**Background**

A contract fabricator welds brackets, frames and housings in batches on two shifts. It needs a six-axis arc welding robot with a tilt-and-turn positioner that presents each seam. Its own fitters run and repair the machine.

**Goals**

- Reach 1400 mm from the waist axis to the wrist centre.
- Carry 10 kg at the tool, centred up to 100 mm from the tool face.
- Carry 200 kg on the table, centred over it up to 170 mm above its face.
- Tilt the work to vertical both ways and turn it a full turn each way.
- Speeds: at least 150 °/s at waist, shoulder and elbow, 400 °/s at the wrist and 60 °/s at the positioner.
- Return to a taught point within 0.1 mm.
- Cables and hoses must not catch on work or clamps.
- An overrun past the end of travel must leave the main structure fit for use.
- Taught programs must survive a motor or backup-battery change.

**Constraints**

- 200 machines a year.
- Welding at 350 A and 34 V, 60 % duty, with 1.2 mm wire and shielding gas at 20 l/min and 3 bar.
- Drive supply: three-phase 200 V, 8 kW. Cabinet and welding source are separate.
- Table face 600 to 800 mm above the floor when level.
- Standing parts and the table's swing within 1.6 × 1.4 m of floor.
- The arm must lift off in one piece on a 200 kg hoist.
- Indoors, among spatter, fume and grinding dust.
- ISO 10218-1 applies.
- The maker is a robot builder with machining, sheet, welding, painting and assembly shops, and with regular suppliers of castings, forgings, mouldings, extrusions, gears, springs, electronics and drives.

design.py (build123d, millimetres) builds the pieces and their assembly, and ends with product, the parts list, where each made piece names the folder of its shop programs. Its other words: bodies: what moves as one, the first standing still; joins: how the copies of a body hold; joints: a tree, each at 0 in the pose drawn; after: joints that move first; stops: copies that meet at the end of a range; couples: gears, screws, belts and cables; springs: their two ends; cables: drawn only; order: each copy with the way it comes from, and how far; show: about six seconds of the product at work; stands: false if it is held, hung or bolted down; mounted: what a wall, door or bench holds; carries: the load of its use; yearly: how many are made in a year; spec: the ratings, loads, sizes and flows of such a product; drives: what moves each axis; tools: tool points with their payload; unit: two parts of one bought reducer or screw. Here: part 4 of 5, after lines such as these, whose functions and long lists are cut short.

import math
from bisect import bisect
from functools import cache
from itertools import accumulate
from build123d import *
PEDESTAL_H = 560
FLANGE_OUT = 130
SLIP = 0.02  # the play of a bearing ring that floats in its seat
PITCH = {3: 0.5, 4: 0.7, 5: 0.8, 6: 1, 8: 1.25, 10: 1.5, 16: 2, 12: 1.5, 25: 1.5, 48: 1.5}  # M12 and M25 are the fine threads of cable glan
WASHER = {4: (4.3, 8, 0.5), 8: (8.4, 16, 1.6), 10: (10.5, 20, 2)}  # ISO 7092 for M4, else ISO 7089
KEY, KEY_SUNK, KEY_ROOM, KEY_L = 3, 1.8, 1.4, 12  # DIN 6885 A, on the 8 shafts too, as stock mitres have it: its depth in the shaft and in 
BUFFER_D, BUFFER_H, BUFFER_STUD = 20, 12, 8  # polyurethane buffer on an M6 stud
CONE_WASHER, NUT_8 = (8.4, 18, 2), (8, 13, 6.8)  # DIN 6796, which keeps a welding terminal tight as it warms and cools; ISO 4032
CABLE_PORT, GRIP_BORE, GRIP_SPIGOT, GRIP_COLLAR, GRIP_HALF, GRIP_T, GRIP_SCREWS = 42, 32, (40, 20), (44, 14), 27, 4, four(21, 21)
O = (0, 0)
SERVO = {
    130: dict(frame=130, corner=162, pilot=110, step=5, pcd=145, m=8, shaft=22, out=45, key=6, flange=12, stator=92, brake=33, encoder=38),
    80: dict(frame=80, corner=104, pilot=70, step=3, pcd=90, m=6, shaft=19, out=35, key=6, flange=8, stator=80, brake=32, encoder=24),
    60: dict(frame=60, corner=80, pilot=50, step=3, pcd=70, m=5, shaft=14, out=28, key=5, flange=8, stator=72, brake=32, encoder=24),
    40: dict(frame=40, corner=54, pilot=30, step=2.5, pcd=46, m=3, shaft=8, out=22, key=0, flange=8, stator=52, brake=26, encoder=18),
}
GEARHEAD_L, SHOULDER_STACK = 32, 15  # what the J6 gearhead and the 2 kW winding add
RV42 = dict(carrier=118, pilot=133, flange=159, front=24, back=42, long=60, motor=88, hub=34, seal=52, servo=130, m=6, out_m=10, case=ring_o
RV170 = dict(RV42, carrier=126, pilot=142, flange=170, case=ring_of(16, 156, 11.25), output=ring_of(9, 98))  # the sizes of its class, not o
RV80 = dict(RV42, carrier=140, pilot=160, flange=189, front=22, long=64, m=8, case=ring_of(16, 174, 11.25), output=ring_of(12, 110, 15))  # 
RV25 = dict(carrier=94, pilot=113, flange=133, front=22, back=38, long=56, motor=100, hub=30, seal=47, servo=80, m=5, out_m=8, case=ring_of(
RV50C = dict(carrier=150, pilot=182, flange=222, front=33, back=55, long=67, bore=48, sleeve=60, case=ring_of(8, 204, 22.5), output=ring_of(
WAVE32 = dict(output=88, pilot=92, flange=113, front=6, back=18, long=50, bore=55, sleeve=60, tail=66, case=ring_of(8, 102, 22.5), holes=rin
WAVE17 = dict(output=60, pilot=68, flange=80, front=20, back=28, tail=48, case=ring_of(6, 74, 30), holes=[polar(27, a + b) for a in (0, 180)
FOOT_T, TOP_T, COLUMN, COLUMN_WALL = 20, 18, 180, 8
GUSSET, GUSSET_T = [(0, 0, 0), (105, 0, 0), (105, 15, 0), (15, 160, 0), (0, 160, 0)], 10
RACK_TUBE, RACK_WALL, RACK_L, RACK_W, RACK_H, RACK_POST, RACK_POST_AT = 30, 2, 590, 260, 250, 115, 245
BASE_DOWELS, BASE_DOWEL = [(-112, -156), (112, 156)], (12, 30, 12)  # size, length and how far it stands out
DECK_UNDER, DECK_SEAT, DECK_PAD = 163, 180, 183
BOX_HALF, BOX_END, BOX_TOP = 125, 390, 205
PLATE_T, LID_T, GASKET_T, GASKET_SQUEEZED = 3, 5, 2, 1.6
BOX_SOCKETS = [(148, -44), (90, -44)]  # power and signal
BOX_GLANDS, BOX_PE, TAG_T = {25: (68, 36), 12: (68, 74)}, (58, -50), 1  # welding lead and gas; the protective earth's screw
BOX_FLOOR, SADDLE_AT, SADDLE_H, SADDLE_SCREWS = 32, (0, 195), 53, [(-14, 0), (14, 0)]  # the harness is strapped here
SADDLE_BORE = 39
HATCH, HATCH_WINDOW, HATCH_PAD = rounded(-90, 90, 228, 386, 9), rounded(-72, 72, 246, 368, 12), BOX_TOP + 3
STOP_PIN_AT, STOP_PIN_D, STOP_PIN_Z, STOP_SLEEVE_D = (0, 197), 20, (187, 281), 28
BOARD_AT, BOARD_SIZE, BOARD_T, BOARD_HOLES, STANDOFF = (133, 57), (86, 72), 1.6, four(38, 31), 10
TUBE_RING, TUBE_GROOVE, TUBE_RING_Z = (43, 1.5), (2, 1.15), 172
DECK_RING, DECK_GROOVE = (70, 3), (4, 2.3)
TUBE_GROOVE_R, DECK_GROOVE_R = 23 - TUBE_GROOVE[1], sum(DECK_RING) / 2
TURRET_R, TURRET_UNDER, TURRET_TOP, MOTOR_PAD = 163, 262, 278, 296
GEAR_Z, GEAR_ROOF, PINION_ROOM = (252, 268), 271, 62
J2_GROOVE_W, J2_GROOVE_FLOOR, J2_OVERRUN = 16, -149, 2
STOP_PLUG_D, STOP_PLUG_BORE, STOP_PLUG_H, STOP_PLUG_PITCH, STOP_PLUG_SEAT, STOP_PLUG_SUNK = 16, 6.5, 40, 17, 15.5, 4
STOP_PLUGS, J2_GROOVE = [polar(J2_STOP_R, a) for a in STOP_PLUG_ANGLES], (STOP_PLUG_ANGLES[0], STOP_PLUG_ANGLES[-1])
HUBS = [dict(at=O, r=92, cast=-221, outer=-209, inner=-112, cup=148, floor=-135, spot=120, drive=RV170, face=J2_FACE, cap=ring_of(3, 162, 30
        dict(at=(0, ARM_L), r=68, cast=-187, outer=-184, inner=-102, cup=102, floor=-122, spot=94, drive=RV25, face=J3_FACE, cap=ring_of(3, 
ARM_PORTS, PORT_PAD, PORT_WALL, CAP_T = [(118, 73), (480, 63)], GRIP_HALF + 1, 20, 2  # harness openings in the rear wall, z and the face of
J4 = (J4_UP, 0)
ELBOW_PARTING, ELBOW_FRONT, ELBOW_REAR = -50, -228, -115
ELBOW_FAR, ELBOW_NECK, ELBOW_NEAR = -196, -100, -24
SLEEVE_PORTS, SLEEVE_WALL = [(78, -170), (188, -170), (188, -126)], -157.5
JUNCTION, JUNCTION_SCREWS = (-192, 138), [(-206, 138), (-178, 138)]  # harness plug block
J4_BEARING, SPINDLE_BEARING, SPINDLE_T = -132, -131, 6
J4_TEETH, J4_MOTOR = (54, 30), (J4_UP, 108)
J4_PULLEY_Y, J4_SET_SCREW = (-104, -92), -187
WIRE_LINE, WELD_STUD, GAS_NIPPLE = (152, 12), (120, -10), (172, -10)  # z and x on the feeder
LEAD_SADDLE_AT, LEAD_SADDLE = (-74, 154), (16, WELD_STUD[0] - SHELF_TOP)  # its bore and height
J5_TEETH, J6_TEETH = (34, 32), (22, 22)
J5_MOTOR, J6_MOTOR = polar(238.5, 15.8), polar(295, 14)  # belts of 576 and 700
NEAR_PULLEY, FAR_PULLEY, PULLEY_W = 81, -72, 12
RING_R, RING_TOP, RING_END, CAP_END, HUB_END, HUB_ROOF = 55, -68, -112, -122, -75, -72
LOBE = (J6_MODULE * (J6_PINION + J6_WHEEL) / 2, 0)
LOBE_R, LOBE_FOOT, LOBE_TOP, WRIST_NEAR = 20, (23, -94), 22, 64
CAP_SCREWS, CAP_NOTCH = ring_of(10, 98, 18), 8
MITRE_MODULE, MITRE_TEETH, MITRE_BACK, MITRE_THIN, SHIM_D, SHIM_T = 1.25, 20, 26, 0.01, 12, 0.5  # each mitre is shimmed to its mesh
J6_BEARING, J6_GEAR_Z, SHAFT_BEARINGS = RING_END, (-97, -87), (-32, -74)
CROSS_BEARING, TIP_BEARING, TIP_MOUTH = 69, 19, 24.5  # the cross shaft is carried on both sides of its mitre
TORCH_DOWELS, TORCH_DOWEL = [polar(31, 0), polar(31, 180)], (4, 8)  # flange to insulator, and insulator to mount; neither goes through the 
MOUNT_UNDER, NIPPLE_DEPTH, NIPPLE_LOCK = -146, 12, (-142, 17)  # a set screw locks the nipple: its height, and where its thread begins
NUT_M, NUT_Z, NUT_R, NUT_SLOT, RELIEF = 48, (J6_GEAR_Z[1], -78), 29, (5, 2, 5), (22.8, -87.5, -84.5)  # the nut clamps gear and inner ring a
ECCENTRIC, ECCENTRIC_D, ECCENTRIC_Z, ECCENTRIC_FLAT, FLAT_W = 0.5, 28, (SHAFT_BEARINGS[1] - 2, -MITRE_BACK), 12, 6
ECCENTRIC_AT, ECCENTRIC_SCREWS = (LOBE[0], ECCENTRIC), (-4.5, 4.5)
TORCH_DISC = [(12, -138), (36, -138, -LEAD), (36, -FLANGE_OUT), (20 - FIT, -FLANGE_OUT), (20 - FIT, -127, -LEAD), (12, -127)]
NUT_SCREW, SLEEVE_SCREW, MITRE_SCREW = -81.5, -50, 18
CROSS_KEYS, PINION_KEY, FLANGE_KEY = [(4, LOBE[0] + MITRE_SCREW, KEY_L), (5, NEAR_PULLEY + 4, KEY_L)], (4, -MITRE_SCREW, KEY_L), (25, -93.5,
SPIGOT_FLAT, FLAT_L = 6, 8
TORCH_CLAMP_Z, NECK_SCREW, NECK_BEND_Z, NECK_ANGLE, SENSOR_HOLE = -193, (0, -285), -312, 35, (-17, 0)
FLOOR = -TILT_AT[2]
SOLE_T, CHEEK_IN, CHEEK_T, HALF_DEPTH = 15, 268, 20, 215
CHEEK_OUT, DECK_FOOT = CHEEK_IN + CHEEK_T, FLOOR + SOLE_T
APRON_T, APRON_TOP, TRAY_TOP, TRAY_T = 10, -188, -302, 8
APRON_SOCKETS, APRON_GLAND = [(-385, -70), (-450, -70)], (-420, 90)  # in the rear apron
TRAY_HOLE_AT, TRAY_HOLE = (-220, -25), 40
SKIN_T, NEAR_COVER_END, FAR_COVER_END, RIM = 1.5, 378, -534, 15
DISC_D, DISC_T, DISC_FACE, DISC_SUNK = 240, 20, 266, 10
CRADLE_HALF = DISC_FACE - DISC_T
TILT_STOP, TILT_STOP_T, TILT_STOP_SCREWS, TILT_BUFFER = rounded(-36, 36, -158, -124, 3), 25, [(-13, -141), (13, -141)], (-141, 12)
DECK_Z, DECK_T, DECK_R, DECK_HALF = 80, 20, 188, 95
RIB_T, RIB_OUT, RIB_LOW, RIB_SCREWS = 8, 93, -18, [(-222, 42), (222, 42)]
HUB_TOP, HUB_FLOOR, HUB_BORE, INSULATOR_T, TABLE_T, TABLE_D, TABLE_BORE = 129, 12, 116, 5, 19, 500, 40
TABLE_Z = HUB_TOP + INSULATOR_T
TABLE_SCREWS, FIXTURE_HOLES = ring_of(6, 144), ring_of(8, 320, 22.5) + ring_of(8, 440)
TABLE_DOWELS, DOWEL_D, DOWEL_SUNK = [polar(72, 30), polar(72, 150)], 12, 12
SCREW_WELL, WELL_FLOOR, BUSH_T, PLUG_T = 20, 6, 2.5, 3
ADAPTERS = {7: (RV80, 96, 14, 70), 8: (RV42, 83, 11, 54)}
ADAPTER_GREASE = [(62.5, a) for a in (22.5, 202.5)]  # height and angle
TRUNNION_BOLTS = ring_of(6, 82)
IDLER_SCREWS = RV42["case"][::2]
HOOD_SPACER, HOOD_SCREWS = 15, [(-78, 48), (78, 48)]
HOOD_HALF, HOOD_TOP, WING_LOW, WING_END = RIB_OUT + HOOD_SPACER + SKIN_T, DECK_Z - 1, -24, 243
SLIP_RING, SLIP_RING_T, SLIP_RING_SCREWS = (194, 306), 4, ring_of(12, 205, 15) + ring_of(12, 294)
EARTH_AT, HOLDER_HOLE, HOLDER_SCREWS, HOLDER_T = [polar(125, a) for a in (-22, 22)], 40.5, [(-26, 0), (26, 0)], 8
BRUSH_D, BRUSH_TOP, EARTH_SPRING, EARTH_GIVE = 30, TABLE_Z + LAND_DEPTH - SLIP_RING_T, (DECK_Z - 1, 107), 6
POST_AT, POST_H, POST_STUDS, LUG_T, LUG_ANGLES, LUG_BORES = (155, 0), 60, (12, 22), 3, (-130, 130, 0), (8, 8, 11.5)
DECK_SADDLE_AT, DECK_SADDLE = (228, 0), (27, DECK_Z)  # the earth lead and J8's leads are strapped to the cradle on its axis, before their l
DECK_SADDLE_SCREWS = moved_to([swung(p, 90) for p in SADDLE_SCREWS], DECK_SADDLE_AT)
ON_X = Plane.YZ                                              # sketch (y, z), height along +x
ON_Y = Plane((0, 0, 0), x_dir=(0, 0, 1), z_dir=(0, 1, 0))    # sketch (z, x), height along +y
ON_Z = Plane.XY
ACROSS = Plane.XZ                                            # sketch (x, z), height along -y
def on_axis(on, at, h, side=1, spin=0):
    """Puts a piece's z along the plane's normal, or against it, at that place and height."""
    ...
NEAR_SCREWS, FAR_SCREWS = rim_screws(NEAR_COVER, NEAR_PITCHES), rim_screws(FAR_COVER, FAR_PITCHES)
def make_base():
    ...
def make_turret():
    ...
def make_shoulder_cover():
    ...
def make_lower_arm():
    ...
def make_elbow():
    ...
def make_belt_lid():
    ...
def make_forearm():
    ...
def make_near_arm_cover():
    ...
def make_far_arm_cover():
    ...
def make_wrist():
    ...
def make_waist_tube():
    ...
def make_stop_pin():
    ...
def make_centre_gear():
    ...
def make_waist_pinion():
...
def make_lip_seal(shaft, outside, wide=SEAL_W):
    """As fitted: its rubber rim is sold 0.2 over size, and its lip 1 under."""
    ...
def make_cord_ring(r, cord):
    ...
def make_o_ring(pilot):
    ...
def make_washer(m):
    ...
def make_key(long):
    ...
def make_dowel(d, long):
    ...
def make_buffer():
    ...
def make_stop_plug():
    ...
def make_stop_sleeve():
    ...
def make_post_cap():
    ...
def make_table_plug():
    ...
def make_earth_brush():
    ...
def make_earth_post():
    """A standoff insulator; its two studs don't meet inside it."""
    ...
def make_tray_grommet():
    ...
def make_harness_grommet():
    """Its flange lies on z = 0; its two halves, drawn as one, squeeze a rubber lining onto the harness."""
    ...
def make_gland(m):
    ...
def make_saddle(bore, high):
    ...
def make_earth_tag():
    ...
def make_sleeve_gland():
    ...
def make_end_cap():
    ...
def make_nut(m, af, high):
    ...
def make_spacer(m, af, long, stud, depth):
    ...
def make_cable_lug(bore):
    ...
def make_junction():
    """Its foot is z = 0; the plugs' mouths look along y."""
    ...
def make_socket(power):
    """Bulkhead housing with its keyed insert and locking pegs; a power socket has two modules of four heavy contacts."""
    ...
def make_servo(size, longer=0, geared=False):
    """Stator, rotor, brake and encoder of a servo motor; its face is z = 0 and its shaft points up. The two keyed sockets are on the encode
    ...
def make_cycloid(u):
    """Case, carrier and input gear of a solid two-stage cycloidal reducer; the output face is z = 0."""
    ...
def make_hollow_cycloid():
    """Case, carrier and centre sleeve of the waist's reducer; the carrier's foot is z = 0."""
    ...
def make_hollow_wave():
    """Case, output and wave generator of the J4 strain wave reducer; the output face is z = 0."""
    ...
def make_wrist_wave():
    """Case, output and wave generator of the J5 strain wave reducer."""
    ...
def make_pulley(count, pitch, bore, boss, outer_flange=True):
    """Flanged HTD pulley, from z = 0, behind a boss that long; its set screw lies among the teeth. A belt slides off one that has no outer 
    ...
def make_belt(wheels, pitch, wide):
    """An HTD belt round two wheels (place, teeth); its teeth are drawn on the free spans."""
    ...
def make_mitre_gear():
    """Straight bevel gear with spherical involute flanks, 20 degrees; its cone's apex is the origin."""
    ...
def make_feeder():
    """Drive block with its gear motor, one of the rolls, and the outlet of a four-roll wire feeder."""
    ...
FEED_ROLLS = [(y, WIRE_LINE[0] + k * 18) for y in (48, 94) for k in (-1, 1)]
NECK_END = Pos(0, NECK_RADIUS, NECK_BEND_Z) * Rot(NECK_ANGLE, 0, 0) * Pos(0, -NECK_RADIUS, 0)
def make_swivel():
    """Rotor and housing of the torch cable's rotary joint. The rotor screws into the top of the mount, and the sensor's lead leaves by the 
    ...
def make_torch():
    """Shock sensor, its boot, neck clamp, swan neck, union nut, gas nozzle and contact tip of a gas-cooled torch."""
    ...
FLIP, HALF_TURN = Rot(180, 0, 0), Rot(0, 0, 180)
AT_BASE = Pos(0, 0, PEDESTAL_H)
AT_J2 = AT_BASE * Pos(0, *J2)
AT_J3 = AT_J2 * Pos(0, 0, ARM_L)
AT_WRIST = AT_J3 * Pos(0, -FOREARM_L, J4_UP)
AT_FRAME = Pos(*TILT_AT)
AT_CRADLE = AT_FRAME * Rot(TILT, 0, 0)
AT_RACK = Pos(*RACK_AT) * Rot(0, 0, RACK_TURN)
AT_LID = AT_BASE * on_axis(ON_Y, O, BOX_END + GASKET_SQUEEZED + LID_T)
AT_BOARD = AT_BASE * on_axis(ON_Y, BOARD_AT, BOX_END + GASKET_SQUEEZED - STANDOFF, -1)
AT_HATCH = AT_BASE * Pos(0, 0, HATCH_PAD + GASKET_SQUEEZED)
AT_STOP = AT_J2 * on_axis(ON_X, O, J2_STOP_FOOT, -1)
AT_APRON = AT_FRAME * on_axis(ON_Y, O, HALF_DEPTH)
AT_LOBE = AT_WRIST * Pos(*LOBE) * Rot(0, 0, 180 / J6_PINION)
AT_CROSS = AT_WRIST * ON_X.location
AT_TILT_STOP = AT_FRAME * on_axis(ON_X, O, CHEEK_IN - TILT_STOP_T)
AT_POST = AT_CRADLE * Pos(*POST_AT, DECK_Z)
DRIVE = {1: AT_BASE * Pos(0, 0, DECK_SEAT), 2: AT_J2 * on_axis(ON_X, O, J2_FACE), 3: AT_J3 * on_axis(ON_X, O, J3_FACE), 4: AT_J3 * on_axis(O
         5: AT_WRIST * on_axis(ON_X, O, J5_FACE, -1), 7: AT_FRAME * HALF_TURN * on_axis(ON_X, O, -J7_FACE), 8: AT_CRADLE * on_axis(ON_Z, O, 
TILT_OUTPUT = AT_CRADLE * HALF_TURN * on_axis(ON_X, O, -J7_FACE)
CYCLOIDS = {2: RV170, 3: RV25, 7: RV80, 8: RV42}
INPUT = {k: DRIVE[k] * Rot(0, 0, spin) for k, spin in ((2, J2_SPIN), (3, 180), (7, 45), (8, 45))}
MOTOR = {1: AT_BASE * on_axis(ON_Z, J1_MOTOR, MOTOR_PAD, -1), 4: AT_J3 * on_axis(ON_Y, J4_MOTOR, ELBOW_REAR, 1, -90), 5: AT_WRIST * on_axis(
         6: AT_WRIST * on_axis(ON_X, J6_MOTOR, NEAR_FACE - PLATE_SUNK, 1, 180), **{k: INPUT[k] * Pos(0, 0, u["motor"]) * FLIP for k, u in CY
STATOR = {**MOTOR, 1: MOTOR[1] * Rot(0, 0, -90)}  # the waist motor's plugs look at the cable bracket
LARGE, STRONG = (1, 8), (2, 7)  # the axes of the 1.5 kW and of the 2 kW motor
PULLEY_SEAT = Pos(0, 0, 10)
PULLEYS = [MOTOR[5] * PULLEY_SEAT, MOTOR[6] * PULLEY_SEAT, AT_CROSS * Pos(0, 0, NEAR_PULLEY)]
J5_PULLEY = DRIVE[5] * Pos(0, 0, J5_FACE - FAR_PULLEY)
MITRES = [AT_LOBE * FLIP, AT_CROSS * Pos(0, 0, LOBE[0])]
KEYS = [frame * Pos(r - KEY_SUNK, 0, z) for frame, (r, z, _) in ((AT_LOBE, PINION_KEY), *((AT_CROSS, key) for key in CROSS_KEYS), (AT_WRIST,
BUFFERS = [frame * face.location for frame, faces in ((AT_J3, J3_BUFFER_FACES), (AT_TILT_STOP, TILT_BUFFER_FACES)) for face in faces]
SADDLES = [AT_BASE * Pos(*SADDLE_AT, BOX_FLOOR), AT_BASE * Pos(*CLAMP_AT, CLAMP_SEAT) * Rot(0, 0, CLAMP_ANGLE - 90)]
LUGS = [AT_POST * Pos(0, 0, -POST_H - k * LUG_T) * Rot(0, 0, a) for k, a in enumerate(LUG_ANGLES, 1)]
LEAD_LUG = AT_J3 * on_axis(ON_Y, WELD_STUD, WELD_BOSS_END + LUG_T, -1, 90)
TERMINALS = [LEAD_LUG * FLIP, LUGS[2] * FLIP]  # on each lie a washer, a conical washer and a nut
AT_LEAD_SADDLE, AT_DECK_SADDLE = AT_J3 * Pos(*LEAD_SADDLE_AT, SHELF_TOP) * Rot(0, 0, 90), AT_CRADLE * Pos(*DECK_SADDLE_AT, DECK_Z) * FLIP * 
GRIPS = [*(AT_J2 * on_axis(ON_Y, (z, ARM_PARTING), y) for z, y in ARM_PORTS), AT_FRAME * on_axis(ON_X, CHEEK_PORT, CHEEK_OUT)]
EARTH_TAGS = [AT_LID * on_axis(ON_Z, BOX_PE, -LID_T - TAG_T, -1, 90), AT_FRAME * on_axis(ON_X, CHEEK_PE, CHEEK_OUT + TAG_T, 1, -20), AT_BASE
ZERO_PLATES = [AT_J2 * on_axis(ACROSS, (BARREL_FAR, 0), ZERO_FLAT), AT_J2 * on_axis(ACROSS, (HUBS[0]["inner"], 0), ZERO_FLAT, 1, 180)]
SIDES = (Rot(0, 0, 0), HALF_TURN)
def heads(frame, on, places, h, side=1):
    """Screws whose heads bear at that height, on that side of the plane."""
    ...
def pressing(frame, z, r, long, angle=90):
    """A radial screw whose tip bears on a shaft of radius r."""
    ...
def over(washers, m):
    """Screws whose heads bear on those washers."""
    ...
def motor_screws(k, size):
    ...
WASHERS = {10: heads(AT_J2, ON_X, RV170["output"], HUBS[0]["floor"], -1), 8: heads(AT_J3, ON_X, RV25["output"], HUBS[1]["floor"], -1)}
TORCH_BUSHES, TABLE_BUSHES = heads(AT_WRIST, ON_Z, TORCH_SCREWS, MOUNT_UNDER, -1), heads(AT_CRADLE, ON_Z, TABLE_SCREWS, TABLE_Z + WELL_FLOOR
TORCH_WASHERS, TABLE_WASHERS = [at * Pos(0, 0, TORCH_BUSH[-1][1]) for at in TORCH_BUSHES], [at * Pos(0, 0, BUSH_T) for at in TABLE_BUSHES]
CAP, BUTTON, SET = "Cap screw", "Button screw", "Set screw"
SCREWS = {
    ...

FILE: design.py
    "sleeve": ("wrist", SET, 4, 8, heads(AT_WRIST, ON_X, [(ECCENTRIC + y, SLEEVE_SCREW) for y in ECCENTRIC_SCREWS], LOBE[0] + ECCENTRIC_FLAT + 8)),
    "wrist cap": ("wrist", CAP, 4, 16, heads(AT_WRIST, ON_Z, CAP_SCREWS, CAP_END + 5, -1)),
    "upright mitre": ("J6 pinion", SET, 4, 5, pressing(MITRES[0], MITRE_SCREW, 4 - SLIP / 2, 5)),
    "cross mitre": ("J6 cross shaft", SET, 4, 5, pressing(MITRES[1], MITRE_SCREW, 4 - SLIP / 2, 5)),
    "flange nut": ("flange", SET, 4, 5, pressing(AT_WRIST, NUT_SCREW, NUT_M / 2, 5, 45)),
    "torch mount": ("flange", CAP, 4, 25, over(TORCH_WASHERS, 4)),
    "torch clamp": ("flange", CAP, 6, 10, pressing(AT_WRIST, TORCH_CLAMP_Z, SPIGOT_FLAT, 10, 45)),
    "neck clamp": ("flange", CAP, 6, 10, heads(AT_WRIST, ON_X, [NECK_SCREW], 15)),
    "nipple lock": ("flange", SET, 4, 8, pressing(AT_WRIST, NIPPLE_LOCK[0], 8, 8)),
    **{f"J{k} input": (f"J{k} rotor", CAP, 6, 30, heads(DRIVE[k], ON_Z, [O], u["motor"] - SERVO[u["servo"]]["out"] - 19, -1)) for k, u in CYCLOIDS.items()},
    **{f"J{k} case": (body, CAP, CYCLOIDS[k]["m"], long, heads(DRIVE[k], ON_Z, CYCLOIDS[k]["case"], ADAPTERS[k][3])) for k, body, long in ((7, "ground", 65), (8, "cradle", 45))},
    **{f"J{k} motor": (body, CAP, 8, 25, motor_screws(k, 130)) for k, body in ((7, "ground"), (8, "cradle"))},
    **{f"J{k} grease": (body, SET, 6, 6, [p for z, a in ADAPTER_GREASE for p in pressing(DRIVE[k], z, ADAPTERS[k][1] - 6.5, 6, a)]) for k, body in ((7, "ground"), (8, "cradle"))},
    "J7 carrier": ("cradle", CAP, 10, 25, heads(TILT_OUTPUT, ON_Z, RV80["output"], 2 + DISC_SUNK - DISC_T, -1)),
    "tilt trunnion": ("cradle", CAP, 8, 25, heads(AT_CRADLE, ON_X, TRUNNION_BOLTS, 276)),
    "idler": ("ground", CAP, 6, 25, heads(AT_FRAME, ON_X, IDLER_SCREWS, 298)),
    "tilt stop": ("ground", CAP, 10, 40, heads(AT_FRAME, ON_X, TILT_STOP_SCREWS, CHEEK_OUT)),
    "cheek bush": ("ground", CAP, 4, 12, heads(GRIPS[2], ON_Z, GRIP_SCREWS, GRIP_T)),
    "near cover": ("ground", CAP, 5, 10, heads(AT_FRAME, ON_X, NEAR_SCREWS, NEAR_BAND[0])),
    "far cover": ("ground", CAP, 5, 10, heads(AT_FRAME, ON_X, FAR_SCREWS, FAR_BAND[1], -1)),
    "apron sockets": ("ground", CAP, 4, 12, heads(AT_APRON, ON_Z, socket_screws(APRON_SOCKETS), 4)),
    "hood": ("cradle", BUTTON, 5, 10, [p for turn in SIDES for p in heads(AT_CRADLE * turn, ACROSS, RIB_SCREWS, RIB_OUT + SKIN_T)]),
    "hood panels": ("cradle", BUTTON, 5, 10, [p for turn in SIDES for p in heads(AT_CRADLE * turn, ACROSS, HOOD_SCREWS, HOOD_HALF)]),
    "J8 carrier": ("table", CAP, 10, 30, heads(DRIVE[8], ON_Z, RV42["output"], -HUB_FLOOR, -1)),
    "table": ("table", BUTTON, 8, 30, over(TABLE_WASHERS, 8)),
    "slip ring": ("table", BUTTON, 4, 10, heads(AT_CRADLE, ON_Z, SLIP_RING_SCREWS, BRUSH_TOP, -1)),
    "earth holders": ("cradle", CAP, 5, 16, heads(AT_CRADLE, ON_Z, HOLDER_THREADS, DECK_Z - HOLDER_T, -1)),
    "deck saddle": ("cradle", BUTTON, 5, 30, heads(AT_CRADLE, ON_Z, DECK_SADDLE_SCREWS, DECK_Z + DECK_T)),
}


def screws(kind, m, long):
    """All copies of one size."""
    return [place * make_screw(kind, m, long) for entry in SCREWS.values() if entry[1:4] == (kind, m, long) for place in entry[4]]


def screw_names(which):
    size = SCREWS[which][1:4]
    before = sum(len(entry[4]) for entry in list(SCREWS.values())[:list(SCREWS).index(which)] if entry[1:4] == size)
    return ["{} M{}x{}-{}".format(*size, before + k + 1) for k in range(len(SCREWS[which][4]))]


if __name__ == "__main__":
    large, shoulder_motor, elbow_motor = make_servo(130), make_servo(130, SHOULDER_STACK), make_servo(80)
    roll_motor, bend_motor, twist_motor = make_servo(60), make_servo(40), make_servo(40, GEARHEAD_L, True)
    waist, rv170, rv80, rv42, rv25 = make_hollow_cycloid(), make_cycloid(RV170), make_cycloid(RV80), make_cycloid(RV42), make_cycloid(RV25)
    wave32, wave17 = make_hollow_wave(), make_wrist_wave()
    swivel, grip, plug_tube, terminal_nut = make_swivel(), make_harness_grommet(), make_stop_plug(), make_nut(*NUT_8)
    feeder, torch, gland, rib, wing, panel, hood_side = make_feeder(), make_torch(), make_sleeve_gland(), make_cradle_rib(), make_hood_wing(), make_hood_panel(), make_hood_side()
    gusset, rail, tie, leg, motor_plate, mitre = make_gusset(), make_frame_rail(), make_frame_tie(), make_frame_leg(), make_motor_plate(), make_mitre_gear()
    standoff, spacer = make_spacer(3, 5.5, STANDOFF, 4, 7), make_spacer(5, 8, HOOD_SPACER, 7, 10)
    rack_x, rack_y, rack_z = (-RACK_TUBE / 2, RACK_TUBE / 2 - RACK_W), (RACK_TUBE / 2, RACK_L - RACK_TUBE / 2), (RACK_H - RACK_TUBE / 2, RACK_POST + RACK_TUBE / 2)
    assembly = Compound(children=[
        # pedestal and floor frame
        Pos(0, 0, 0) * make_pedestal_foot(),  # Pedestal foot-1
        Pos(0, 0, FOOT_T) * make_column(),  # Column-1
        *[Rot(0, 0, a) * on_axis(ACROSS, (COLUMN / 2, FOOT_T), -GUSSET_T / 2) * gusset for a in (0, 90, 180, 270)],  # Gusset
        Pos(0, 0, PEDESTAL_H - TOP_T) * make_pedestal_top(),  # Pedestal top-1
        *[AT_BASE * Pos(*p, BASE_DOWEL[2] - BASE_DOWEL[1]) * make_dowel(*BASE_DOWEL[:2]) for p in BASE_DOWELS],  # Base dowel
        *[AT_RACK * Pos(x, y) * leg for x, y in ((rack_x[0], rack_y[0]), (rack_x[0], rack_y[1]), (rack_x[1], rack_y[0]))],  # Frame leg
        *[AT_RACK * on_axis(ON_Y, (z, x), y) * rail for x, y, z in ((rack_x[0], 0, rack_z[0]), (rack_x[1], RACK_TUBE, rack_z[1] + RACK_TUBE))],  # Frame rail
        *[AT_RACK * on_axis(ON_X, p, -RACK_W) * tie for p in zip(rack_y, rack_z)],  # Frame tie
        *[AT_RACK * Pos(rack_x[1], y, z) * make_frame_post() for y, z in ((rack_y[1], 0), (RACK_POST_AT, RACK_POST + 2 * RACK_TUBE))],  # Frame post
        *[AT_RACK * on_axis(ON_Y, (rack_z[0], rack_x[0]), y) * make_rail_end() for y in (-RACK_WALL, RACK_L)],  # Rail end
        AT_RACK * Pos(rack_x[1], RACK_POST_AT, 2 * (RACK_POST + RACK_TUBE)) * make_post_cap(),  # Post cap-1
        # base
        AT_BASE * make_base(),  # Base-1
        AT_BASE * make_waist_tube(),  # Waist tube-1
        AT_BASE * Pos(0, 0, TUBE_RING_Z) * make_cord_ring(TUBE_GROOVE_R + TUBE_RING[1] / 2, TUBE_RING[1]),  # Tube O-ring-1
        AT_BASE * Pos(0, 0, DECK_SEAT - DECK_GROOVE[1] + DECK_RING[1] / 2) * make_cord_ring(DECK_GROOVE_R, DECK_RING[1]),  # Carrier O-ring-1
        AT_BASE * Pos(*STOP_PIN_AT) * make_stop_pin(),  # Stop pin-1
        AT_BASE * Pos(*STOP_PIN_AT) * make_stop_sleeve(),  # Stop sleeve-1
        AT_BASE * Pos(0, 0, HATCH_PAD) * make_hatch_gasket(),  # Hatch gasket-1
        AT_HATCH * make_hatch_lid(),  # Hatch lid-1
        AT_BASE * on_axis(ON_Y, O, BOX_END) * make_box_gasket(),  # Box gasket-1
        AT_LID * Pos(0, 0, -LID_T) * make_connector_plate(),  # Connector plate-1
        *[at * make_socket(True) for at in (AT_LID * Pos(*BOX_SOCKETS[0]), AT_APRON * Pos(*APRON_SOCKETS[0]))],  # Power socket
        *[at * make_socket(False) for at in (AT_LID * Pos(*BOX_SOCKETS[1]), AT_APRON * Pos(*APRON_SOCKETS[1]))],  # Socket
        *[at * make_gland(25) for at in (AT_LID * Pos(*BOX_GLANDS[25]), AT_APRON * Pos(*APRON_GLAND))],  # Lead gland
        AT_LID * Pos(*BOX_GLANDS[12]) * make_gland(12),  # Hose gland-1
        *[at * make_earth_tag() for at in EARTH_TAGS],  # Earth tag
        *[at * Pos(0, 0, z) * ring(5.3, 10, 0, TAG_T) for at in EARTH_TAGS for z in (-TAG_T, TAG_T)],  # Lock washer

        *[at * make_saddle(SADDLE_BORE, SADDLE_H) for at in SADDLES],  # Harness saddle
        *[AT_BOARD * Pos(*p, -STANDOFF) * standoff for p in BOARD_HOLES],  # Standoff
        AT_BOARD * make_battery_board(),  # Battery board-1
        # J1 and turret
        DRIVE[1] * waist[0],  # Waist reducer case-1
        DRIVE[1] * waist[1],  # Waist reducer carrier-1
        DRIVE[1] * waist[2],  # Waist reducer sleeve-1
        DRIVE[1] * Pos(0, 0, RV50C["back"] + 5) * make_o_ring(RV50C["pilot"]),  # Waist O-ring-1
        AT_BASE * make_centre_gear(),  # Centre gear-1
        AT_BASE * Pos(0, 0, GEAR_ROOF) * make_bearing(60, 78, 10, 2.5)[0],  # Centre bearing inner-1
        AT_BASE * Pos(0, 0, GEAR_ROOF) * make_bearing(60, 78, 10, 2.5)[1],  # Centre bearing outer-1
        AT_BASE * Pos(0, 0, MOTOR_PAD) * FLIP * make_lip_seal(46, 62),  # Waist seal-1
        MOTOR[1] * make_waist_pinion(),  # Waist pinion-1
        AT_BASE * make_turret(),  # Turret-1
        AT_BASE * make_cable_bracket(),  # Cable bracket-1
        AT_BASE * make_shoulder_cover(),  # Shoulder cover-1
        ZERO_PLATES[0] * make_long_zero_plate(),  # Long zero plate-1
        AT_STOP * make_shoulder_stop(),  # Shoulder stop-1
        *[STATOR[k] * large[0] for k in LARGE],  # Large motor stator
        *[MOTOR[k] * large[1] for k in LARGE],  # Large motor rotor
        *[STATOR[k] * large[2] for k in LARGE],  # Large motor brake
        *[STATOR[k] * large[3] for k in LARGE],  # Large motor encoder
        # J2 and lower arm
        *[MOTOR[k] * shoulder_motor[0] for k in STRONG],  # Shoulder motor stator
        *[MOTOR[k] * shoulder_motor[1] for k in STRONG],  # Shoulder motor rotor
        *[MOTOR[k] * shoulder_motor[2] for k in STRONG],  # Shoulder motor brake
        *[MOTOR[k] * shoulder_motor[3] for k in STRONG],  # Shoulder motor encoder
        DRIVE[2] * rv170[0],  # Shoulder reducer case-1
        DRIVE[2] * rv170[1],  # Shoulder reducer carrier-1
        INPUT[2] * rv170[2],  # Shoulder reducer input-1
        DRIVE[2] * Pos(0, 0, RV170["back"] + 6) * make_o_ring(RV170["pilot"]),  # Shoulder O-ring-1
        *[MOTOR[k] * Pos(0, 0, 6) * make_lip_seal(RV42["hub"], RV42["seal"]) for k in (2, 7, 8)],  # Input seal
        AT_J2 * make_lower_arm(),  # Lower arm-1
        *[at * plug_tube for at in heads(AT_J2, ON_X, STOP_PLUGS, J2_GROOVE_FLOOR - STOP_PLUG_SUNK)],  # Stop plug
        *[at * make_buffer() for at in BUFFERS],  # Buffer
        *[at * make_washer(10) for at in WASHERS[10]],  # Shoulder washer
        *[at * make_washer(8) for at in WASHERS[8]],  # Elbow washer
        *[at * grip for at in GRIPS],  # Harness grommet
        ZERO_PLATES[1] * make_short_zero_plate(),  # Short zero plate-1
        AT_J2 * on_axis(ON_X, O, HUBS[0]["outer"] - CAP_T) * make_shoulder_cap(),  # Shoulder cap-1
        AT_J3 * on_axis(ON_X, O, HUBS[1]["outer"] - CAP_T) * make_elbow_cap(),  # Elbow cap-1
        # J3, elbow and J4
        DRIVE[3] * rv25[0],  # Elbow reducer case-1
        DRIVE[3] * rv25[1],  # Elbow reducer carrier-1
        INPUT[3] * rv25[2],  # Elbow reducer input-1
        DRIVE[3] * Pos(0, 0, RV25["back"] + 6) * make_o_ring(RV25["pilot"]),  # Elbow O-ring-1
        MOTOR[3] * Pos(0, 0, 4) * make_lip_seal(RV25["hub"], RV25["seal"]),  # Elbow seal-1
        MOTOR[3] * elbow_motor[0],  # Elbow motor stator-1
        MOTOR[3] * elbow_motor[1],  # Elbow motor rotor-1
        MOTOR[3] * elbow_motor[2],  # Elbow motor brake-1
        MOTOR[3] * elbow_motor[3],  # Elbow motor encoder-1
        AT_J3 * make_elbow(),  # Elbow-1
        AT_J3 * on_axis(ON_X, O, ELBOW_FAR - CAP_T) * make_elbow_lid(),  # Elbow lid-1
        AT_J3 * on_axis(ON_X, JUNCTION, ELBOW_FAR) * make_junction(),  # Harness junction-1
        *[AT_J3 * on_axis(ON_Y, p, SLEEVE_WALL) * gland for p in SLEEVE_PORTS],  # Sleeve gland
        DRIVE[4] * wave32[0],  # Roll reducer case-1
        DRIVE[4] * wave32[1],  # Roll reducer output-1
        DRIVE[4] * wave32[2],  # Roll reducer wave-1
        AT_J3 * on_axis(ON_Y, J4, ELBOW_FRONT, -1) * make_nose_ring(),  # Nose ring-1
        AT_J3 * on_axis(ON_Y, J4, 0) * make_hollow_pulley(),  # Hollow pulley-1
        AT_J3 * on_axis(ON_Y, J4, J4_BEARING) * make_bearing(70, 90, 10, 2.5)[0],  # Pulley bearing inner-1
        AT_J3 * on_axis(ON_Y, J4, J4_BEARING) * make_bearing(70, 90, 10, 2.5)[1],  # Pulley bearing outer-1
        AT_J3 * on_axis(ON_Y, J4, SPINDLE_BEARING) * make_bearing(50, 65, 7, 2)[0],  # Spindle bearing inner-1
        AT_J3 * on_axis(ON_Y, J4, SPINDLE_BEARING) * make_bearing(50, 65, 7, 2)[1],  # Spindle bearing outer-1
        AT_J3 * on_axis(ON_Y, O, ELBOW_REAR) * make_belt_plate(),  # Belt plate-1
        MOTOR[4] * roll_motor[0],  # Roll motor stator-1
        MOTOR[4] * roll_motor[1],  # Roll motor rotor-1
        MOTOR[4] * roll_motor[2],  # Roll motor brake-1
        MOTOR[4] * roll_motor[3],  # Roll motor encoder-1
        MOTOR[4] * PULLEY_SEAT * make_pulley(J4_TEETH[1], 5, 14, 5),  # Roll pulley-1
        AT_J3 * on_axis(ON_Y, O, J4_PULLEY_Y[0] + 1.5) * make_belt(zip((J4, J4_MOTOR), J4_TEETH), 5, 9),  # Roll belt-1
        AT_J3 * make_belt_lid(),  # Belt lid-1
        AT_J3 * make_feeder_shelf(),  # Feeder shelf-1
        AT_J3 * feeder[0],  # Wire feeder-1
        *[AT_J3 * on_axis(ON_X, p, 0) * feeder[1] for p in FEED_ROLLS],  # Feed roll
        AT_J3 * on_axis(ON_Y, WIRE_LINE, 0) * feeder[2],  # Feeder outlet-1
        AT_LEAD_SADDLE * make_saddle(*LEAD_SADDLE),  # Lead saddle-1
        LEAD_LUG * make_cable_lug(LUG_BORES[2]),  # Lead lug-1
        *[at * make_washer(8) for at in TERMINALS],  # Terminal washer
        *[at * Pos(0, 0, WASHER[8][2]) * ring(*CONE_WASHER[:2], 0, CONE_WASHER[2]) for at in TERMINALS],  # Conical washer
        TERMINALS[0] * Pos(0, 0, WASHER[8][2] + CONE_WASHER[2]) * terminal_nut,  # Lead nut-1
        # forearm and J5
        DRIVE[4] * make_cable_tube(),  # Cable tube-1
        AT_WRIST * make_forearm(),  # Forearm-1
        AT_WRIST * make_near_arm_cover(),  # Near arm cover-1
        AT_WRIST * make_far_arm_cover(),  # Far arm cover-1
        *[MOTOR[k] * motor_plate for k in (5, 6)],  # Motor plate
        MOTOR[5] * bend_motor[0],  # Bend motor stator-1
        MOTOR[5] * bend_motor[1],  # Bend motor rotor-1
        MOTOR[5] * bend_motor[2],  # Bend motor brake-1
        MOTOR[5] * bend_motor[3],  # Bend motor encoder-1
        MOTOR[6] * twist_motor[0],  # Twist motor stator-1
        MOTOR[6] * twist_motor[1],  # Twist motor rotor-1
        MOTOR[6] * twist_motor[2],  # Twist motor brake-1
        MOTOR[6] * twist_motor[3],  # Twist motor encoder-1
        PULLEYS[0] * make_pulley(J5_TEETH[1], 3, 8, 3),  # Motor pulley-1
        PULLEYS[1] * make_pulley(J6_TEETH[1], 5, 10, 3),  # Twist pulley-1
        PULLEYS[2] * make_pulley(J6_TEETH[0], 5, 10, 4, False),  # Cross pulley-1
        J5_PULLEY * make_pulley(J5_TEETH[0], 3, 8, 3, False),  # Bend pulley-1
        AT_CROSS * Pos(0, 0, FAR_PULLEY - 10.5) * make_belt(zip((O, J5_MOTOR), J5_TEETH), 3, 9),  # Bend belt-1
        AT_CROSS * Pos(0, 0, NEAR_PULLEY + 1.5) * make_belt(zip((O, J6_MOTOR), J6_TEETH), 5, 9),  # Twist belt-1
        DRIVE[5] * wave17[0],  # Bend reducer case-1
        DRIVE[5] * wave17[1],  # Bend reducer output-1
        DRIVE[5] * wave17[2],  # Bend reducer wave-1
        # wrist and J6
        AT_WRIST * make_wrist(),  # Wrist-1
        AT_CROSS * make_wrist_trunnion(),  # Wrist trunnion-1
        AT_CROSS * Pos(0, 0, 69) * make_bearing(50, 65, 7, 2)[0],  # Trunnion bearing inner-1
        AT_CROSS * Pos(0, 0, 69) * make_bearing(50, 65, 7, 2)[1],  # Trunnion bearing outer-1
        AT_CROSS * make_cross_shaft(),  # Cross shaft-1
        AT_CROSS * Pos(0, 0, CROSS_BEARING) * make_bearing(10, 26, 8)[0],  # Cross bearing inner-1
        AT_CROSS * Pos(0, 0, CROSS_BEARING) * make_bearing(10, 26, 8)[1],  # Cross bearing outer-1
        AT_CROSS * Pos(0, 0, TIP_BEARING) * make_bearing(8, 16, 5, 1.5)[0],  # Tip bearing inner-1
        AT_CROSS * Pos(0, 0, TIP_BEARING) * make_bearing(8, 16, 5, 1.5)[1],  # Tip bearing outer-1
        *[at * mitre for at in MITRES],  # Mitre gear
        *[at * Pos(0, 0, MITRE_BACK - SHIM_T) * ring(8, SHIM_D, 0, SHIM_T) for at in MITRES],  # Mitre shim
        *[at * make_key(KEY_L) for at in KEYS[:3]],  # Shaft key
        KEYS[3] * make_key(FLANGE_KEY[2]),  # Flange key-1
        AT_WRIST * Pos(*ECCENTRIC_AT) * make_eccentric_sleeve(),  # Eccentric sleeve-1
        AT_LOBE * make_pinion_shaft(),  # Pinion shaft-1
        *[AT_LOBE * Pos(0, 0, z) * make_bearing(10, 22, 6)[0] for z in SHAFT_BEARINGS],  # Pinion bearing inner
        *[AT_LOBE * Pos(0, 0, z) * make_bearing(10, 22, 6)[1] for z in SHAFT_BEARINGS],  # Pinion bearing outer
        AT_LOBE * make_bearing_sleeve(),  # Bearing sleeve-1
        AT_LOBE * Pos(0, 0, LOBE_TOP) * make_end_cap(),  # End cap-1
        AT_WRIST * make_wrist_cap(),  # Wrist cap-1
        AT_WRIST * Pos(0, 0, CAP_END + 1) * make_lip_seal(56, 70, 6),  # Flange seal-1
        AT_WRIST * Pos(0, 0, J6_BEARING) * make_bearing(50, 80, 13)[0],  # Flange bearing inner-1
        AT_WRIST * Pos(0, 0, J6_BEARING) * make_bearing(50, 80, 13)[1],  # Flange bearing outer-1
        AT_WRIST * make_flange_gear(),  # Flange gear-1
        AT_WRIST * make_flange_nut(),  # Flange nut-1
        AT_WRIST * make_tool_flange(),  # Tool flange-1
        AT_WRIST * make_cable_guide(),  # Cable guide-1
        # torch
        AT_WRIST * make_torch_insulator(),  # Torch insulator-1
        AT_WRIST * make_torch_mount(),  # Torch mount-1
        *[AT_WRIST * Pos(*p, z - TORCH_DOWEL[1] / 2) * make_dowel(*TORCH_DOWEL) for p, z in zip(TORCH_DOWELS, (-FLANGE_OUT, TORCH_DISC[0][1]))],  # Torch dowel
        *[at * make_torch_bush() for at in TORCH_BUSHES],  # Torch bush
        *[at * make_washer(4) for at in TORCH_WASHERS],  # Torch washer
        AT_WRIST * swivel[0],  # Cable nipple-1
        AT_WRIST * swivel[1],  # Swivel housing-1
        AT_WRIST * Pos(*SENSOR_HOLE) * ring(4, 5.9, -149, -138),  # Sensor grommet-1
        AT_WRIST * torch[0],  # Shock sensor-1
        AT_WRIST * torch[1],  # Sensor boot-1
        AT_WRIST * torch[2],  # Neck clamp-1
        AT_WRIST * torch[3],  # Swan neck-1
        AT_WRIST * NECK_END * torch[4],  # Nozzle nut-1
        AT_WRIST * NECK_END * torch[5],  # Gas nozzle-1
        AT_WRIST * NECK_END * torch[6],  # Contact tip-1
        # positioner frame and J7
        AT_FRAME * Pos(0, 0, FLOOR) * make_sole_plate(),  # Sole plate-1
        AT_FRAME * on_axis(ON_X, O, CHEEK_IN) * make_idler_cheek(),  # Idler cheek-1
        AT_FRAME * HALF_TURN * on_axis(ON_X, O, CHEEK_IN) * make_drive_cheek(),  # Drive cheek-1
        AT_FRAME * on_axis(ACROSS, O, HALF_DEPTH - APRON_T) * make_front_apron(),  # Front apron-1
        AT_FRAME * on_axis(ACROSS, O, -HALF_DEPTH) * make_rear_apron(),  # Rear apron-1
        AT_FRAME * Pos(0, 0, TRAY_TOP - TRAY_T) * make_tray(),  # Tray-1
        AT_FRAME * Pos(*TRAY_HOLE_AT, TRAY_TOP) * make_tray_grommet(),  # Tray grommet-1
        AT_FRAME * on_axis(ON_X, O, CHEEK_OUT) * make_near_rim(),  # Near rim-1
        AT_FRAME * on_axis(ON_X, O, FAR_BAND[1]) * make_far_rim(),  # Far rim-1
        AT_FRAME * make_near_band(),  # Near band-1
        AT_FRAME * on_axis(ON_X, O, NEAR_BAND[1]) * make_near_panel(),  # Near panel-1
        AT_FRAME * make_far_band(),  # Far band-1
        AT_FRAME * on_axis(ON_X, O, FAR_COVER_END) * make_far_panel(),  # Far panel-1
        DRIVE[7] * rv80[0],  # Tilt reducer case-1
        TILT_OUTPUT * rv80[1],  # Tilt reducer carrier-1
        INPUT[7] * rv80[2],  # Tilt reducer input-1
        DRIVE[7] * Pos(0, 0, RV80["back"] + 6) * make_o_ring(RV80["pilot"]),  # Tilt O-ring-1
        DRIVE[7] * make_tilt_adapter(),  # Tilt adapter-1
        AT_TILT_STOP * make_tilt_stop(),  # Tilt stop-1
        DRIVE[8] * rv42[0],  # Positioner reducer case-1
        DRIVE[8] * rv42[1],  # Positioner reducer carrier-1
        INPUT[8] * rv42[2],  # Positioner reducer input-1
        DRIVE[8] * Pos(0, 0, RV42["back"] + 6) * make_o_ring(RV42["pilot"]),  # Positioner O-ring-1
        DRIVE[8] * make_motor_adapter(),  # Motor adapter-1
        AT_FRAME * ON_X.location * make_idler_housing(),  # Idler housing-1
        AT_FRAME * on_axis(ON_X, O, 290) * make_bearing(60, 95, 18, 5)[0],  # Idler bearing inner-1
        AT_FRAME * on_axis(ON_X, O, 290) * make_bearing(60, 95, 18, 5)[1],  # Idler bearing outer-1
        # cradle and table
        AT_CRADLE * ON_X.location * make_tilt_trunnion(),  # Tilt trunnion-1
        AT_CRADLE * HALF_TURN * on_axis(ON_X, O, CRADLE_HALF) * make_drive_disc(),  # Drive disc-1
        AT_CRADLE * on_axis(ON_X, O, CRADLE_HALF) * make_idler_disc(),  # Idler disc-1
        AT_CRADLE * Pos(0, 0, DECK_Z) * make_cradle_deck(),  # Cradle deck-1
        *[AT_CRADLE * turn * on_axis(ACROSS, O, RIB_OUT - RIB_T) * rib for turn in SIDES],  # Cradle rib
        *[at * spacer for turn in SIDES for at in heads(AT_CRADLE * turn, ACROSS, HOOD_SCREWS, RIB_OUT)],  # Hood spacer
        *[AT_CRADLE * turn * hood_side for turn in SIDES],  # Hood side
        *[AT_CRADLE * turn * on_axis(ACROSS, O, HOOD_HALF - SKIN_T) * panel for turn in SIDES],  # Hood panel
        *[AT_CRADLE * turn * wing for turn in SIDES],  # Hood wing
        *[AT_CRADLE * Pos(*p) * make_earth_holder() for p in EARTH_AT],  # Earth holder
        *[AT_CRADLE * Pos(*p, EARTH_SPRING[0]) * make_earth_spring() for p in EARTH_AT],  # Earth spring
        *[AT_CRADLE * Pos(*p) * make_earth_brush() for p in EARTH_AT],  # Earth brush
        AT_POST * make_earth_post(),  # Earth post-1
        *[at * make_cable_lug(LUG_BORES[0]) for at in LUGS[:2]],  # Braid lug
        LUGS[2] * make_cable_lug(LUG_BORES[2]),  # Earth lug-1
        TERMINALS[1] * Pos(0, 0, WASHER[8][2] + CONE_WASHER[2]) * terminal_nut,  # Earth nut-1
        AT_DECK_SADDLE * make_saddle(*DECK_SADDLE),  # Deck saddle-1
        AT_CRADLE * make_table_hub(),  # Table hub-1
        *[AT_CRADLE * Pos(*p) * make_table_dowel() for p in TABLE_DOWELS],  # Table dowel
        AT_CRADLE * make_table_insulator(),  # Table insulator-1
        AT_CRADLE * Pos(0, 0, BRUSH_TOP) * make_slip_ring(),  # Slip ring-1
        AT_CRADLE * Pos(0, 0, TABLE_Z) * make_table(),  # Table-1
        *[at * make_table_bush() for at in TABLE_BUSHES],  # Table bush
        *[at * make_washer(8) for at in TABLE_WASHERS],  # Table washer
        *[AT_CRADLE * Pos(*p, TABLE_Z + TABLE_T - PLUG_T - 0.5) * make_table_plug() for p in TABLE_SCREWS],  # Table plug
        # screws
        *screws(BUTTON, 4, 10),  # Button screw M4x10
        *screws(BUTTON, 5, 10),  # Button screw M5x10
        *screws(BUTTON, 5, 12),  # Button screw M5x12
        *screws(BUTTON, 5, 16),  # Button screw M5x16
        *screws(BUTTON, 5, 30),  # Button screw M5x30
        *screws(BUTTON, 8, 30),  # Button screw M8x30
        *screws(CAP, 3, 6),  # Cap screw M3x6
        *screws(CAP, 3, 12),  # Cap screw M3x12
        *screws(CAP, 3, 16),  # Cap screw M3x16
        *screws(CAP, 4, 8),  # Cap screw M4x8
        *screws(CAP, 4, 10),  # Cap screw M4x10
        *screws(CAP, 4, 12),  # Cap screw M4x12
        *screws(CAP, 4, 16),  # Cap screw M4x16
        *screws(CAP, 4, 20),  # Cap screw M4x20
        *screws(CAP, 4, 25),  # Cap screw M4x25
        *screws(CAP, 4, 30),  # Cap screw M4x30
        *screws(CAP, 5, 8),  # Cap screw M5x8
        *screws(CAP, 5, 10),  # Cap screw M5x10
        *screws(CAP, 5, 12),  # Cap screw M5x12
        *screws(CAP, 5, 16),  # Cap screw M5x16
        *screws(CAP, 5, 30),  # Cap screw M5x30
        *screws(CAP, 5, 35),  # Cap screw M5x35
        *screws(CAP, 6, 10),  # Cap screw M6x10
        *screws(CAP, 6, 14),  # Cap screw M6x14
        *screws(CAP, 6, 20),  # Cap screw M6x20
        *screws(CAP, 6, 25),  # Cap screw M6x25
        *screws(CAP, 6, 30),  # Cap screw M6x30
        *screws(CAP, 6, 40),  # Cap screw M6x40
        *screws(CAP, 6, 45),  # Cap screw M6x45
        *screws(CAP, 6, 80),  # Cap screw M6x80
        *screws(CAP, 8, 25),  # Cap screw M8x25
        *screws(CAP, 8, 30),  # Cap screw M8x30
        *screws(CAP, 8, 35),  # Cap screw M8x35
        *screws(CAP, 8, 65),  # Cap screw M8x65
        *screws(CAP, 10, 25),  # Cap screw M10x25
        *screws(CAP, 10, 30),  # Cap screw M10x30
        *screws(CAP, 10, 35),  # Cap screw M10x35
        *screws(CAP, 10, 40),  # Cap screw M10x40
        *screws(CAP, 16, 55),  # Cap screw M16x55
        *screws(SET, 4, 5),  # Set screw M4x5
        *screws(SET, 4, 8),  # Set screw M4x8
        *screws(SET, 6, 6),  # Set screw M6x6
        *screws(SET, 6, 8),  # Set screw M6x8
        *screws(SET, 6, 16),  # Set screw M6x16
        *screws(SET, 8, 8),  # Set screw M8x8
        *screws(SET, 8, 16),  # Set screw M8x16
    ])


# ---------------------------------------------------------------- the product
def copies(name, *numbers):
    return [f"{name}-{k}" for k in numbers or (1,)]


def ones(*names):
    return [name if name[-1].isdigit() or name[0] == "@" else f"{name}-1" for name in names]


def point(frame, *p):
    return [round(v, 3) for v in (frame * Pos(*p)).position]


def way(frame, *v):
    return [round(a - b, 6) for a, b in zip((frame * Pos(*v)).position, frame.position)]


def axis(frame, sign=1):
    return way(frame, 0, 0, sign)


def thread(m, places, z0, z1, on=ON_Z, male=False):
    return [{"male": male, "d": m, "pitch": PITCH[m], "from": point(on.location, *p, z0), "to": point(on.location, *p, z1)} for p in places]


def made(material, finish, *names):
    return {name: {"folder": name.lower().replace(" ", "_"), "material": material, "finish": finish} for name in names}


def unit(bought, finish="steel", material="steel", **parts):
    """The parts of one bought unit: name = grams, or (grams, what else is said of it)."""
    return {name.replace("_", " "): {"bought": bought, "finish": finish, "material": material, "grams": v[0] if isinstance(v, tuple) else v, **(v[1] if isinstance(v, tuple) else {})} for name, v in parts.items()}


def servo(name, bought, size, grams):
    tip = SERVO[size]["out"]
    return {f"{name} {part}": {"bought": bought, "finish": finish, "material": "steel", "grams": round(grams * share), **({"threads": thread(6, [O], tip, tip - 16)} if part == "rotor" and size > 60 else {})}
            for part, finish, share in (("stator", "black paint", 0.58), ("rotor", "steel", 0.2), ("brake", "black paint", 0.17), ("encoder", "black plastic", 0.05))}


def bearing(name, bought, grams):
    return {f"{name} {part}": {"bought": bought, "finish": "steel", "material": "steel", "grams": round(grams * share, 1)} for part, share in (("inner", 0.35), ("outer", 0.65))}


def set_screw(m, z, outside, inside):
    return {"threads": thread(m, [(z, 0)], outside, inside, ON_Y)}


BLUE, SKY, ORANGE, WHITE = "#0f5fc0 paint", "#1590d8 paint", "#f0620f paint", "#e6e8e8 paint"
S235, S355, DC01, A356, AL6061, GEAR_STEEL = "mild steel S235", "structural steel S355", "steel DC01", "aluminium A356", "aluminium 6061-T6", "case-hardening steel 16MnCr5"
RUBBER = ("black rubber", "rubber NBR")
PIECES = {
    **made(S235, WHITE, "Pedestal foot", "Column", "Gusset", "Pedestal top", "Frame leg", "Frame rail", "Frame tie", "Frame post", "Rail end"),
    **made("cast iron", BLUE, "Base"), **made("ductile iron", BLUE, "Turret"), **made(S355, "zinc steel", "Stop pin"),
    **made(A356, BLUE, "Shoulder cover", "Lower arm", "Elbow", "Belt lid", "Forearm", "Near arm cover", "Far arm cover", "Wrist"),
    **made(S235, BLUE, "Connector plate", "Hatch lid", "Cable bracket", "Long zero plate", "Short zero plate", "Shoulder cap", "Elbow cap", "Elbow lid", "Belt plate"),
    **made(AL6061, BLUE, "Nose ring", "Wrist cap"), **made(AL6061, "aluminium", "Hollow pulley", "Motor adapter", "Tilt adapter", "Bearing sleeve"),
    **made(GEAR_STEEL, "steel", "Centre gear", "Waist pinion", "Pinion shaft", "Flange gear"),
    **made("steel C45", "blackened steel", "Waist tube", "Cable tube", "Wrist trunnion", "Cross shaft", "Eccentric sleeve", "Tool flange", "Flange nut", "Shoulder stop", "Tilt trunnion", "Idler housing", "Table hub"),
    **made(S235, "zinc steel", "Motor plate"), **made(S235, "black paint", "Feeder shelf"), **made("rubber", "black rubber", "Box gasket", "Hatch gasket"), **made("FR4", "green", "Battery board"), **made("acetal (POM)", "black plastic", "Cable guide"),
    **made("phenolic laminate", "#c9a66b plastic", "Torch insulator", "Torch bush"), **made("phenolic laminate", "black plastic", "Earth holder", "Table insulator", "Table bush", "Table dowel"),
    **made("brass C360", "brass", "Torch mount"), **made("copper", "copper", "Slip ring"), **made("spring steel", "steel", "Earth spring"),
    **made(S235, SKY, "Sole plate", "Drive cheek", "Idler cheek", "Front apron", "Rear apron", "Tray", "Drive disc", "Idler disc", "Cradle deck", "Cradle rib", "Table", "Tilt stop"),
    **made(DC01, ORANGE, "Near rim", "Near band", "Near panel", "Far rim", "Far band", "Far panel", "Hood side", "Hood panel", "Hood wing"),
    **servo("Large motor", "AC servo motor 200 V 1.5 kW, 4.8 N m, 130 frame, 24 V brake, absolute encoder", 130, 7600),
    **servo("Shoulder motor", "AC servo motor 200 V 2 kW, 6.4 N m, 130 frame, 24 V brake, absolute encoder", 130, 8900),
    **servo("Elbow motor", "AC servo motor 200 V 750 W, 2.4 N m, 80 frame, 24 V brake, absolute encoder", 80, 3100),
    **servo("Roll motor", "AC servo motor 200 V 400 W, 1.27 N m, 60 frame, 24 V brake, absolute encoder", 60, 1650),
    **servo("Bend motor", "AC servo motor 200 V 150 W, 0.48 N m, to 6500 rpm, 40 frame, 24 V brake, absolute encoder", 40, 720),
    **servo("Twist motor", "AC servo gear motor 200 V 150 W, 10:1, 3 arcmin, 4.3 N m, 40 frame, 24 V brake, absolute encoder", 40, 1050),
    **unit("hollow cycloidal reducer RV-50C, 32.54:1, 490 N m", Waist_reducer_case=5600, Waist_reducer_carrier=(8400, {"threads": thread(10, RV50C["output"], 0, 22)}), Waist_reducer_sleeve=600),
    **unit("cycloidal reducer, 170 frame, 105:1, 495 N m", Shoulder_reducer_case=2900, Shoulder_reducer_carrier=(5400, {"threads": thread(10, RV170["output"], 0, 20)}), Shoulder_reducer_input=210),
    **unit("cycloidal reducer, 189 frame, 141:1, 784 N m", Tilt_reducer_case=3100, Tilt_reducer_carrier=(6200, {"threads": thread(10, RV80["output"], 0, 20)}), Tilt_reducer_input=210),
    **unit("cycloidal reducer RV-42N, 126:1, 412 N m", Positioner_reducer_case=2100, Positioner_reducer_carrier=(4200, {"threads": thread(10, RV42["output"], 0, 20)}), Positioner_reducer_input=210),
    **unit("cycloidal reducer RV-25N, 107.66:1, 245 N m", Elbow_reducer_case=1500, Elbow_reducer_carrier=(2300, {"threads": thread(8, RV25["output"], 0, 20)}), Elbow_reducer_input=240),
    **unit("flat hollow strain wave reducer FBS-32-2UH, 30:1, 55 bore, crossed roller output", Roll_reducer_case=1200, Roll_reducer_output=(600, {"threads": thread(6, WAVE32["holes"], 0, 15)}), Roll_reducer_wave=350),
    **unit("strain wave reducer size 17, high-torque series, 80:1, 29 N m, crossed roller output", Bend_reducer_case=330, Bend_reducer_output=(240, {"threads": thread(3, WAVE17["holes"], 0, 9)}), Bend_reducer_wave=90),
    **bearing("Centre bearing", "ball bearing 6812, 60 x 78 x 10", 105), **bearing("Pulley bearing", "ball bearing 6814, 70 x 90 x 10", 135), **bearing("Trunnion bearing", "ball bearing 6810, 50 x 65 x 7", 52),
    **bearing("Idler bearing", "ball bearing 6012, 60 x 95 x 18", 420), **bearing("Flange bearing", "crossed roller bearing RB5013, 50 x 80 x 13", 270),
    **bearing("Spindle bearing", "ball bearing 6810, 50 x 65 x 7", 52), **bearing("Tip bearing", "ball bearing 688, 8 x 16 x 5", 4), **bearing("Cross bearing", "BEARING 6000", 19), **bearing("Pinion bearing", "BEARING 6900", 10),
    **unit("timing pulley HTD 5M, 30 teeth, bore 14", "aluminium", "aluminium", Roll_pulley=(60, set_screw(4, PULLEY_W / 2 + 1, 21, 7))),
    **unit("timing pulley HTD 3M, 32 teeth, bore 8", "aluminium", "aluminium", Motor_pulley=(21, set_screw(4, PULLEY_W / 2, 13, 4))),
    **unit("timing pulley HTD 5M, 22 teeth, bore 10 with keyway", "aluminium", "aluminium", Twist_pulley=(25, set_screw(4, PULLEY_W / 2, 14, 5))),
    **unit("timing pulley HTD 5M, 22 teeth, one flange, bore 10 with keyway", "aluminium", "aluminium", Cross_pulley=(24, set_screw(4, PULLEY_W / 2, 14, 5))),
    **unit("timing pulley HTD 3M, 34 teeth, one flange, bore 8", "aluminium", "aluminium", Bend_pulley=(23, set_screw(4, PULLEY_W / 2, 14, 4))),
    **unit("timing belt HTD 430-5M-9", *RUBBER, Roll_belt=14), **unit("timing belt HTD 576-3M-9", *RUBBER, Bend_belt=13), **unit("timing belt HTD 700-5M-9", *RUBBER, Twist_belt=23),
    **unit(f"ground mitre gear, module {MITRE_MODULE}, {MITRE_TEETH} teeth, bore 8 with keyway", Mitre_gear=(26, set_screw(4, MITRE_SCREW, 9, 4))), **unit("shim 8 x 12 x 0.5, picked from a set", Mitre_shim=0.2),
    **unit("key DIN 6885 A 3 x 3 x 12", Shaft_key=0.8), **unit("key DIN 6885 A 3 x 3 x 10", Flange_key=0.7), "Base dowel": {"bought": "ISO2338 12x30"}, "Torch dowel": {"bought": "ISO2338 4x8"},

    **unit("polyurethane buffer 20 x 12 on an M6 stud", "black rubber", "TPU", Buffer=(10, {"threads": thread(6, [O], 0, -BUFFER_STUD, male=True)})), **unit("hollow polyurethane spring 16 x 6.5 x 40, 60 Shore D", "black rubber", "TPU", Stop_plug=8),
    **unit("polyurethane tube 20 x 28 x 48, 95 Shore A", "black rubber", "TPU", Stop_sleeve=18), **unit("ribbed end plug for square tube 30 x 2", "black plastic", "LDPE", Post_cap=5),
    **unit("lip seal 46 x 62 x 7", *RUBBER, Waist_seal=16), **unit("lip seal 34 x 52 x 7", *RUBBER, Input_seal=14), **unit("lip seal 30 x 47 x 7", *RUBBER, Elbow_seal=12),
    **unit("lip seal 56 x 70 x 6", *RUBBER, Flange_seal=14), **unit("end cap seal 30 x 5", BLUE, "rubber NBR", End_cap=5),
    **unit("O-ring 179 x 2", *RUBBER, Waist_O_ring=2), **unit("O-ring 157 x 2", *RUBBER, Tilt_O_ring=2), **unit("O-ring 139 x 2", *RUBBER, Shoulder_O_ring=2), **unit("O-ring 130 x 2", *RUBBER, Positioner_O_ring=2), **unit("O-ring 110 x 2", *RUBBER, Elbow_O_ring=1),
    **unit("O-ring 43 x 1.5", *RUBBER, Tube_O_ring=0.3), **unit("O-ring 70 x 3", *RUBBER, Carrier_O_ring=2),
    **unit("grommet 40, for 8 mm", *RUBBER, Tray_grommet=8), **unit("split strain-relief cable bush with flange, clamps 26 to 32 mm", "black plastic", "PA6", Harness_grommet=32), **unit("cable sleeve 4 x 5.9 x 11", *RUBBER, Sensor_grommet=0.2),
    **unit("conduit gland M25 x 1.5", "grey plastic", "PA6", Sleeve_gland=(20, {"threads": thread(25, [O], 0, -9, male=True)})),
    **unit("cable gland M25 x 1.5", "black plastic", "PA6", Lead_gland=(17, {"threads": thread(25, [O], 0, -8, male=True)})), "Hose gland": {"bought": "GLAND M12", "finish": "black plastic"},
    **unit("ring terminal 6 mm2, M5, protective earth", "copper", "copper", Earth_tag=2), **unit("toothed lock washer DIN 6798 A 5.3", "zinc steel", Lock_washer=0.3),
    **unit("harness saddle with strap, to 40 mm, two M5 inserts", "black plastic", "PA6", Harness_saddle=(25, {"threads": thread(5, SADDLE_SCREWS, 0, 12)})),
    **unit("cable clamp saddle with strap, 16 mm, 30 high, two M5 inserts", "black plastic", "PA6", Lead_saddle=(15, {"threads": thread(5, SADDLE_SCREWS, 0, 12)})),
    **unit("cable clamp saddle with strap, to 28 mm, 80 high, two M5 inserts", "black plastic", "PA6", Deck_saddle=(40, {"threads": thread(5, SADDLE_SCREWS, 0, 12)})),
    "Terminal washer": {"bought": "ISO7089 M8", "finish": "brass", "material": "brass"}, **unit("conical spring washer DIN 6796 M8, pressed flat", "zinc steel", "spring steel", Conical_washer=3),
    "Shoulder washer": {"bought": "ISO7089 M10"}, "Elbow washer": {"bought": "ISO7089 M8"}, "Table washer": {"bought": "ISO7089 M8"}, **unit("small washer ISO 7092 M4", Torch_washer=0.2),
    **unit("harness plug block, 2 keyed plugs in and 12 out, 300 V 20 A", "black plastic", "PA6", Harness_junction=(165, {"threads": thread(4, [(y - JUNCTION[0], 0) for y, _ in JUNCTION_SCREWS], 0, 10)})),
    **unit("heavy-duty socket 16B, keyed modular insert with earth contact, 500 V: 8 poles of 40 A, 8 of 16 A, 17 of 10 A", "grey paint", "aluminium", Power_socket=280),
    **unit("heavy-duty socket 16B, keyed 40-pole insert with earth contact, 250 V 10 A", "grey paint", "aluminium", Socket=230),
    **unit("hex spacer M3 x 10, male and female", "brass", "brass", Standoff=(2, {"threads": thread(3, [O], 0, -4, male=True) + thread(3, [O], STANDOFF, STANDOFF - 7)})),
    **unit("hex spacer M5 x 15, male and female", "zinc steel", Hood_spacer=(6, {"threads": thread(5, [O], 0, -7, male=True) + thread(5, [O], HOOD_SPACER, HOOD_SPACER - 10)})),
    **unit("silicone blanking plug for a 20 hole", "black rubber", "silicone", Table_plug=1), **unit("copper-graphite earth brush 30 x 24, 180 A, with 35 mm2 braid", "copper", "copper", Earth_brush=95),
    **unit("standoff insulator 60 high, M8 studs", "#c0281e plastic", "bakelite", Earth_post=(70, {"threads": thread(8, [O], 0, POST_STUDS[0], male=True) + thread(8, [O], -POST_H, -POST_H - POST_STUDS[1], male=True)})),
    **unit("ring cable lug 70 mm2, M8", "copper", "copper", Earth_lug=30), **unit("ring cable lug 70 mm2, M8", "copper", "copper", Lead_lug=30), **unit("ring cable lug 35 mm2, M8", "copper", "copper", Braid_lug=18),
    **{f"{name} nut": {"bought": "ISO4032 M8", "finish": "brass", "material": "brass"} for name in ("Earth", "Lead")},
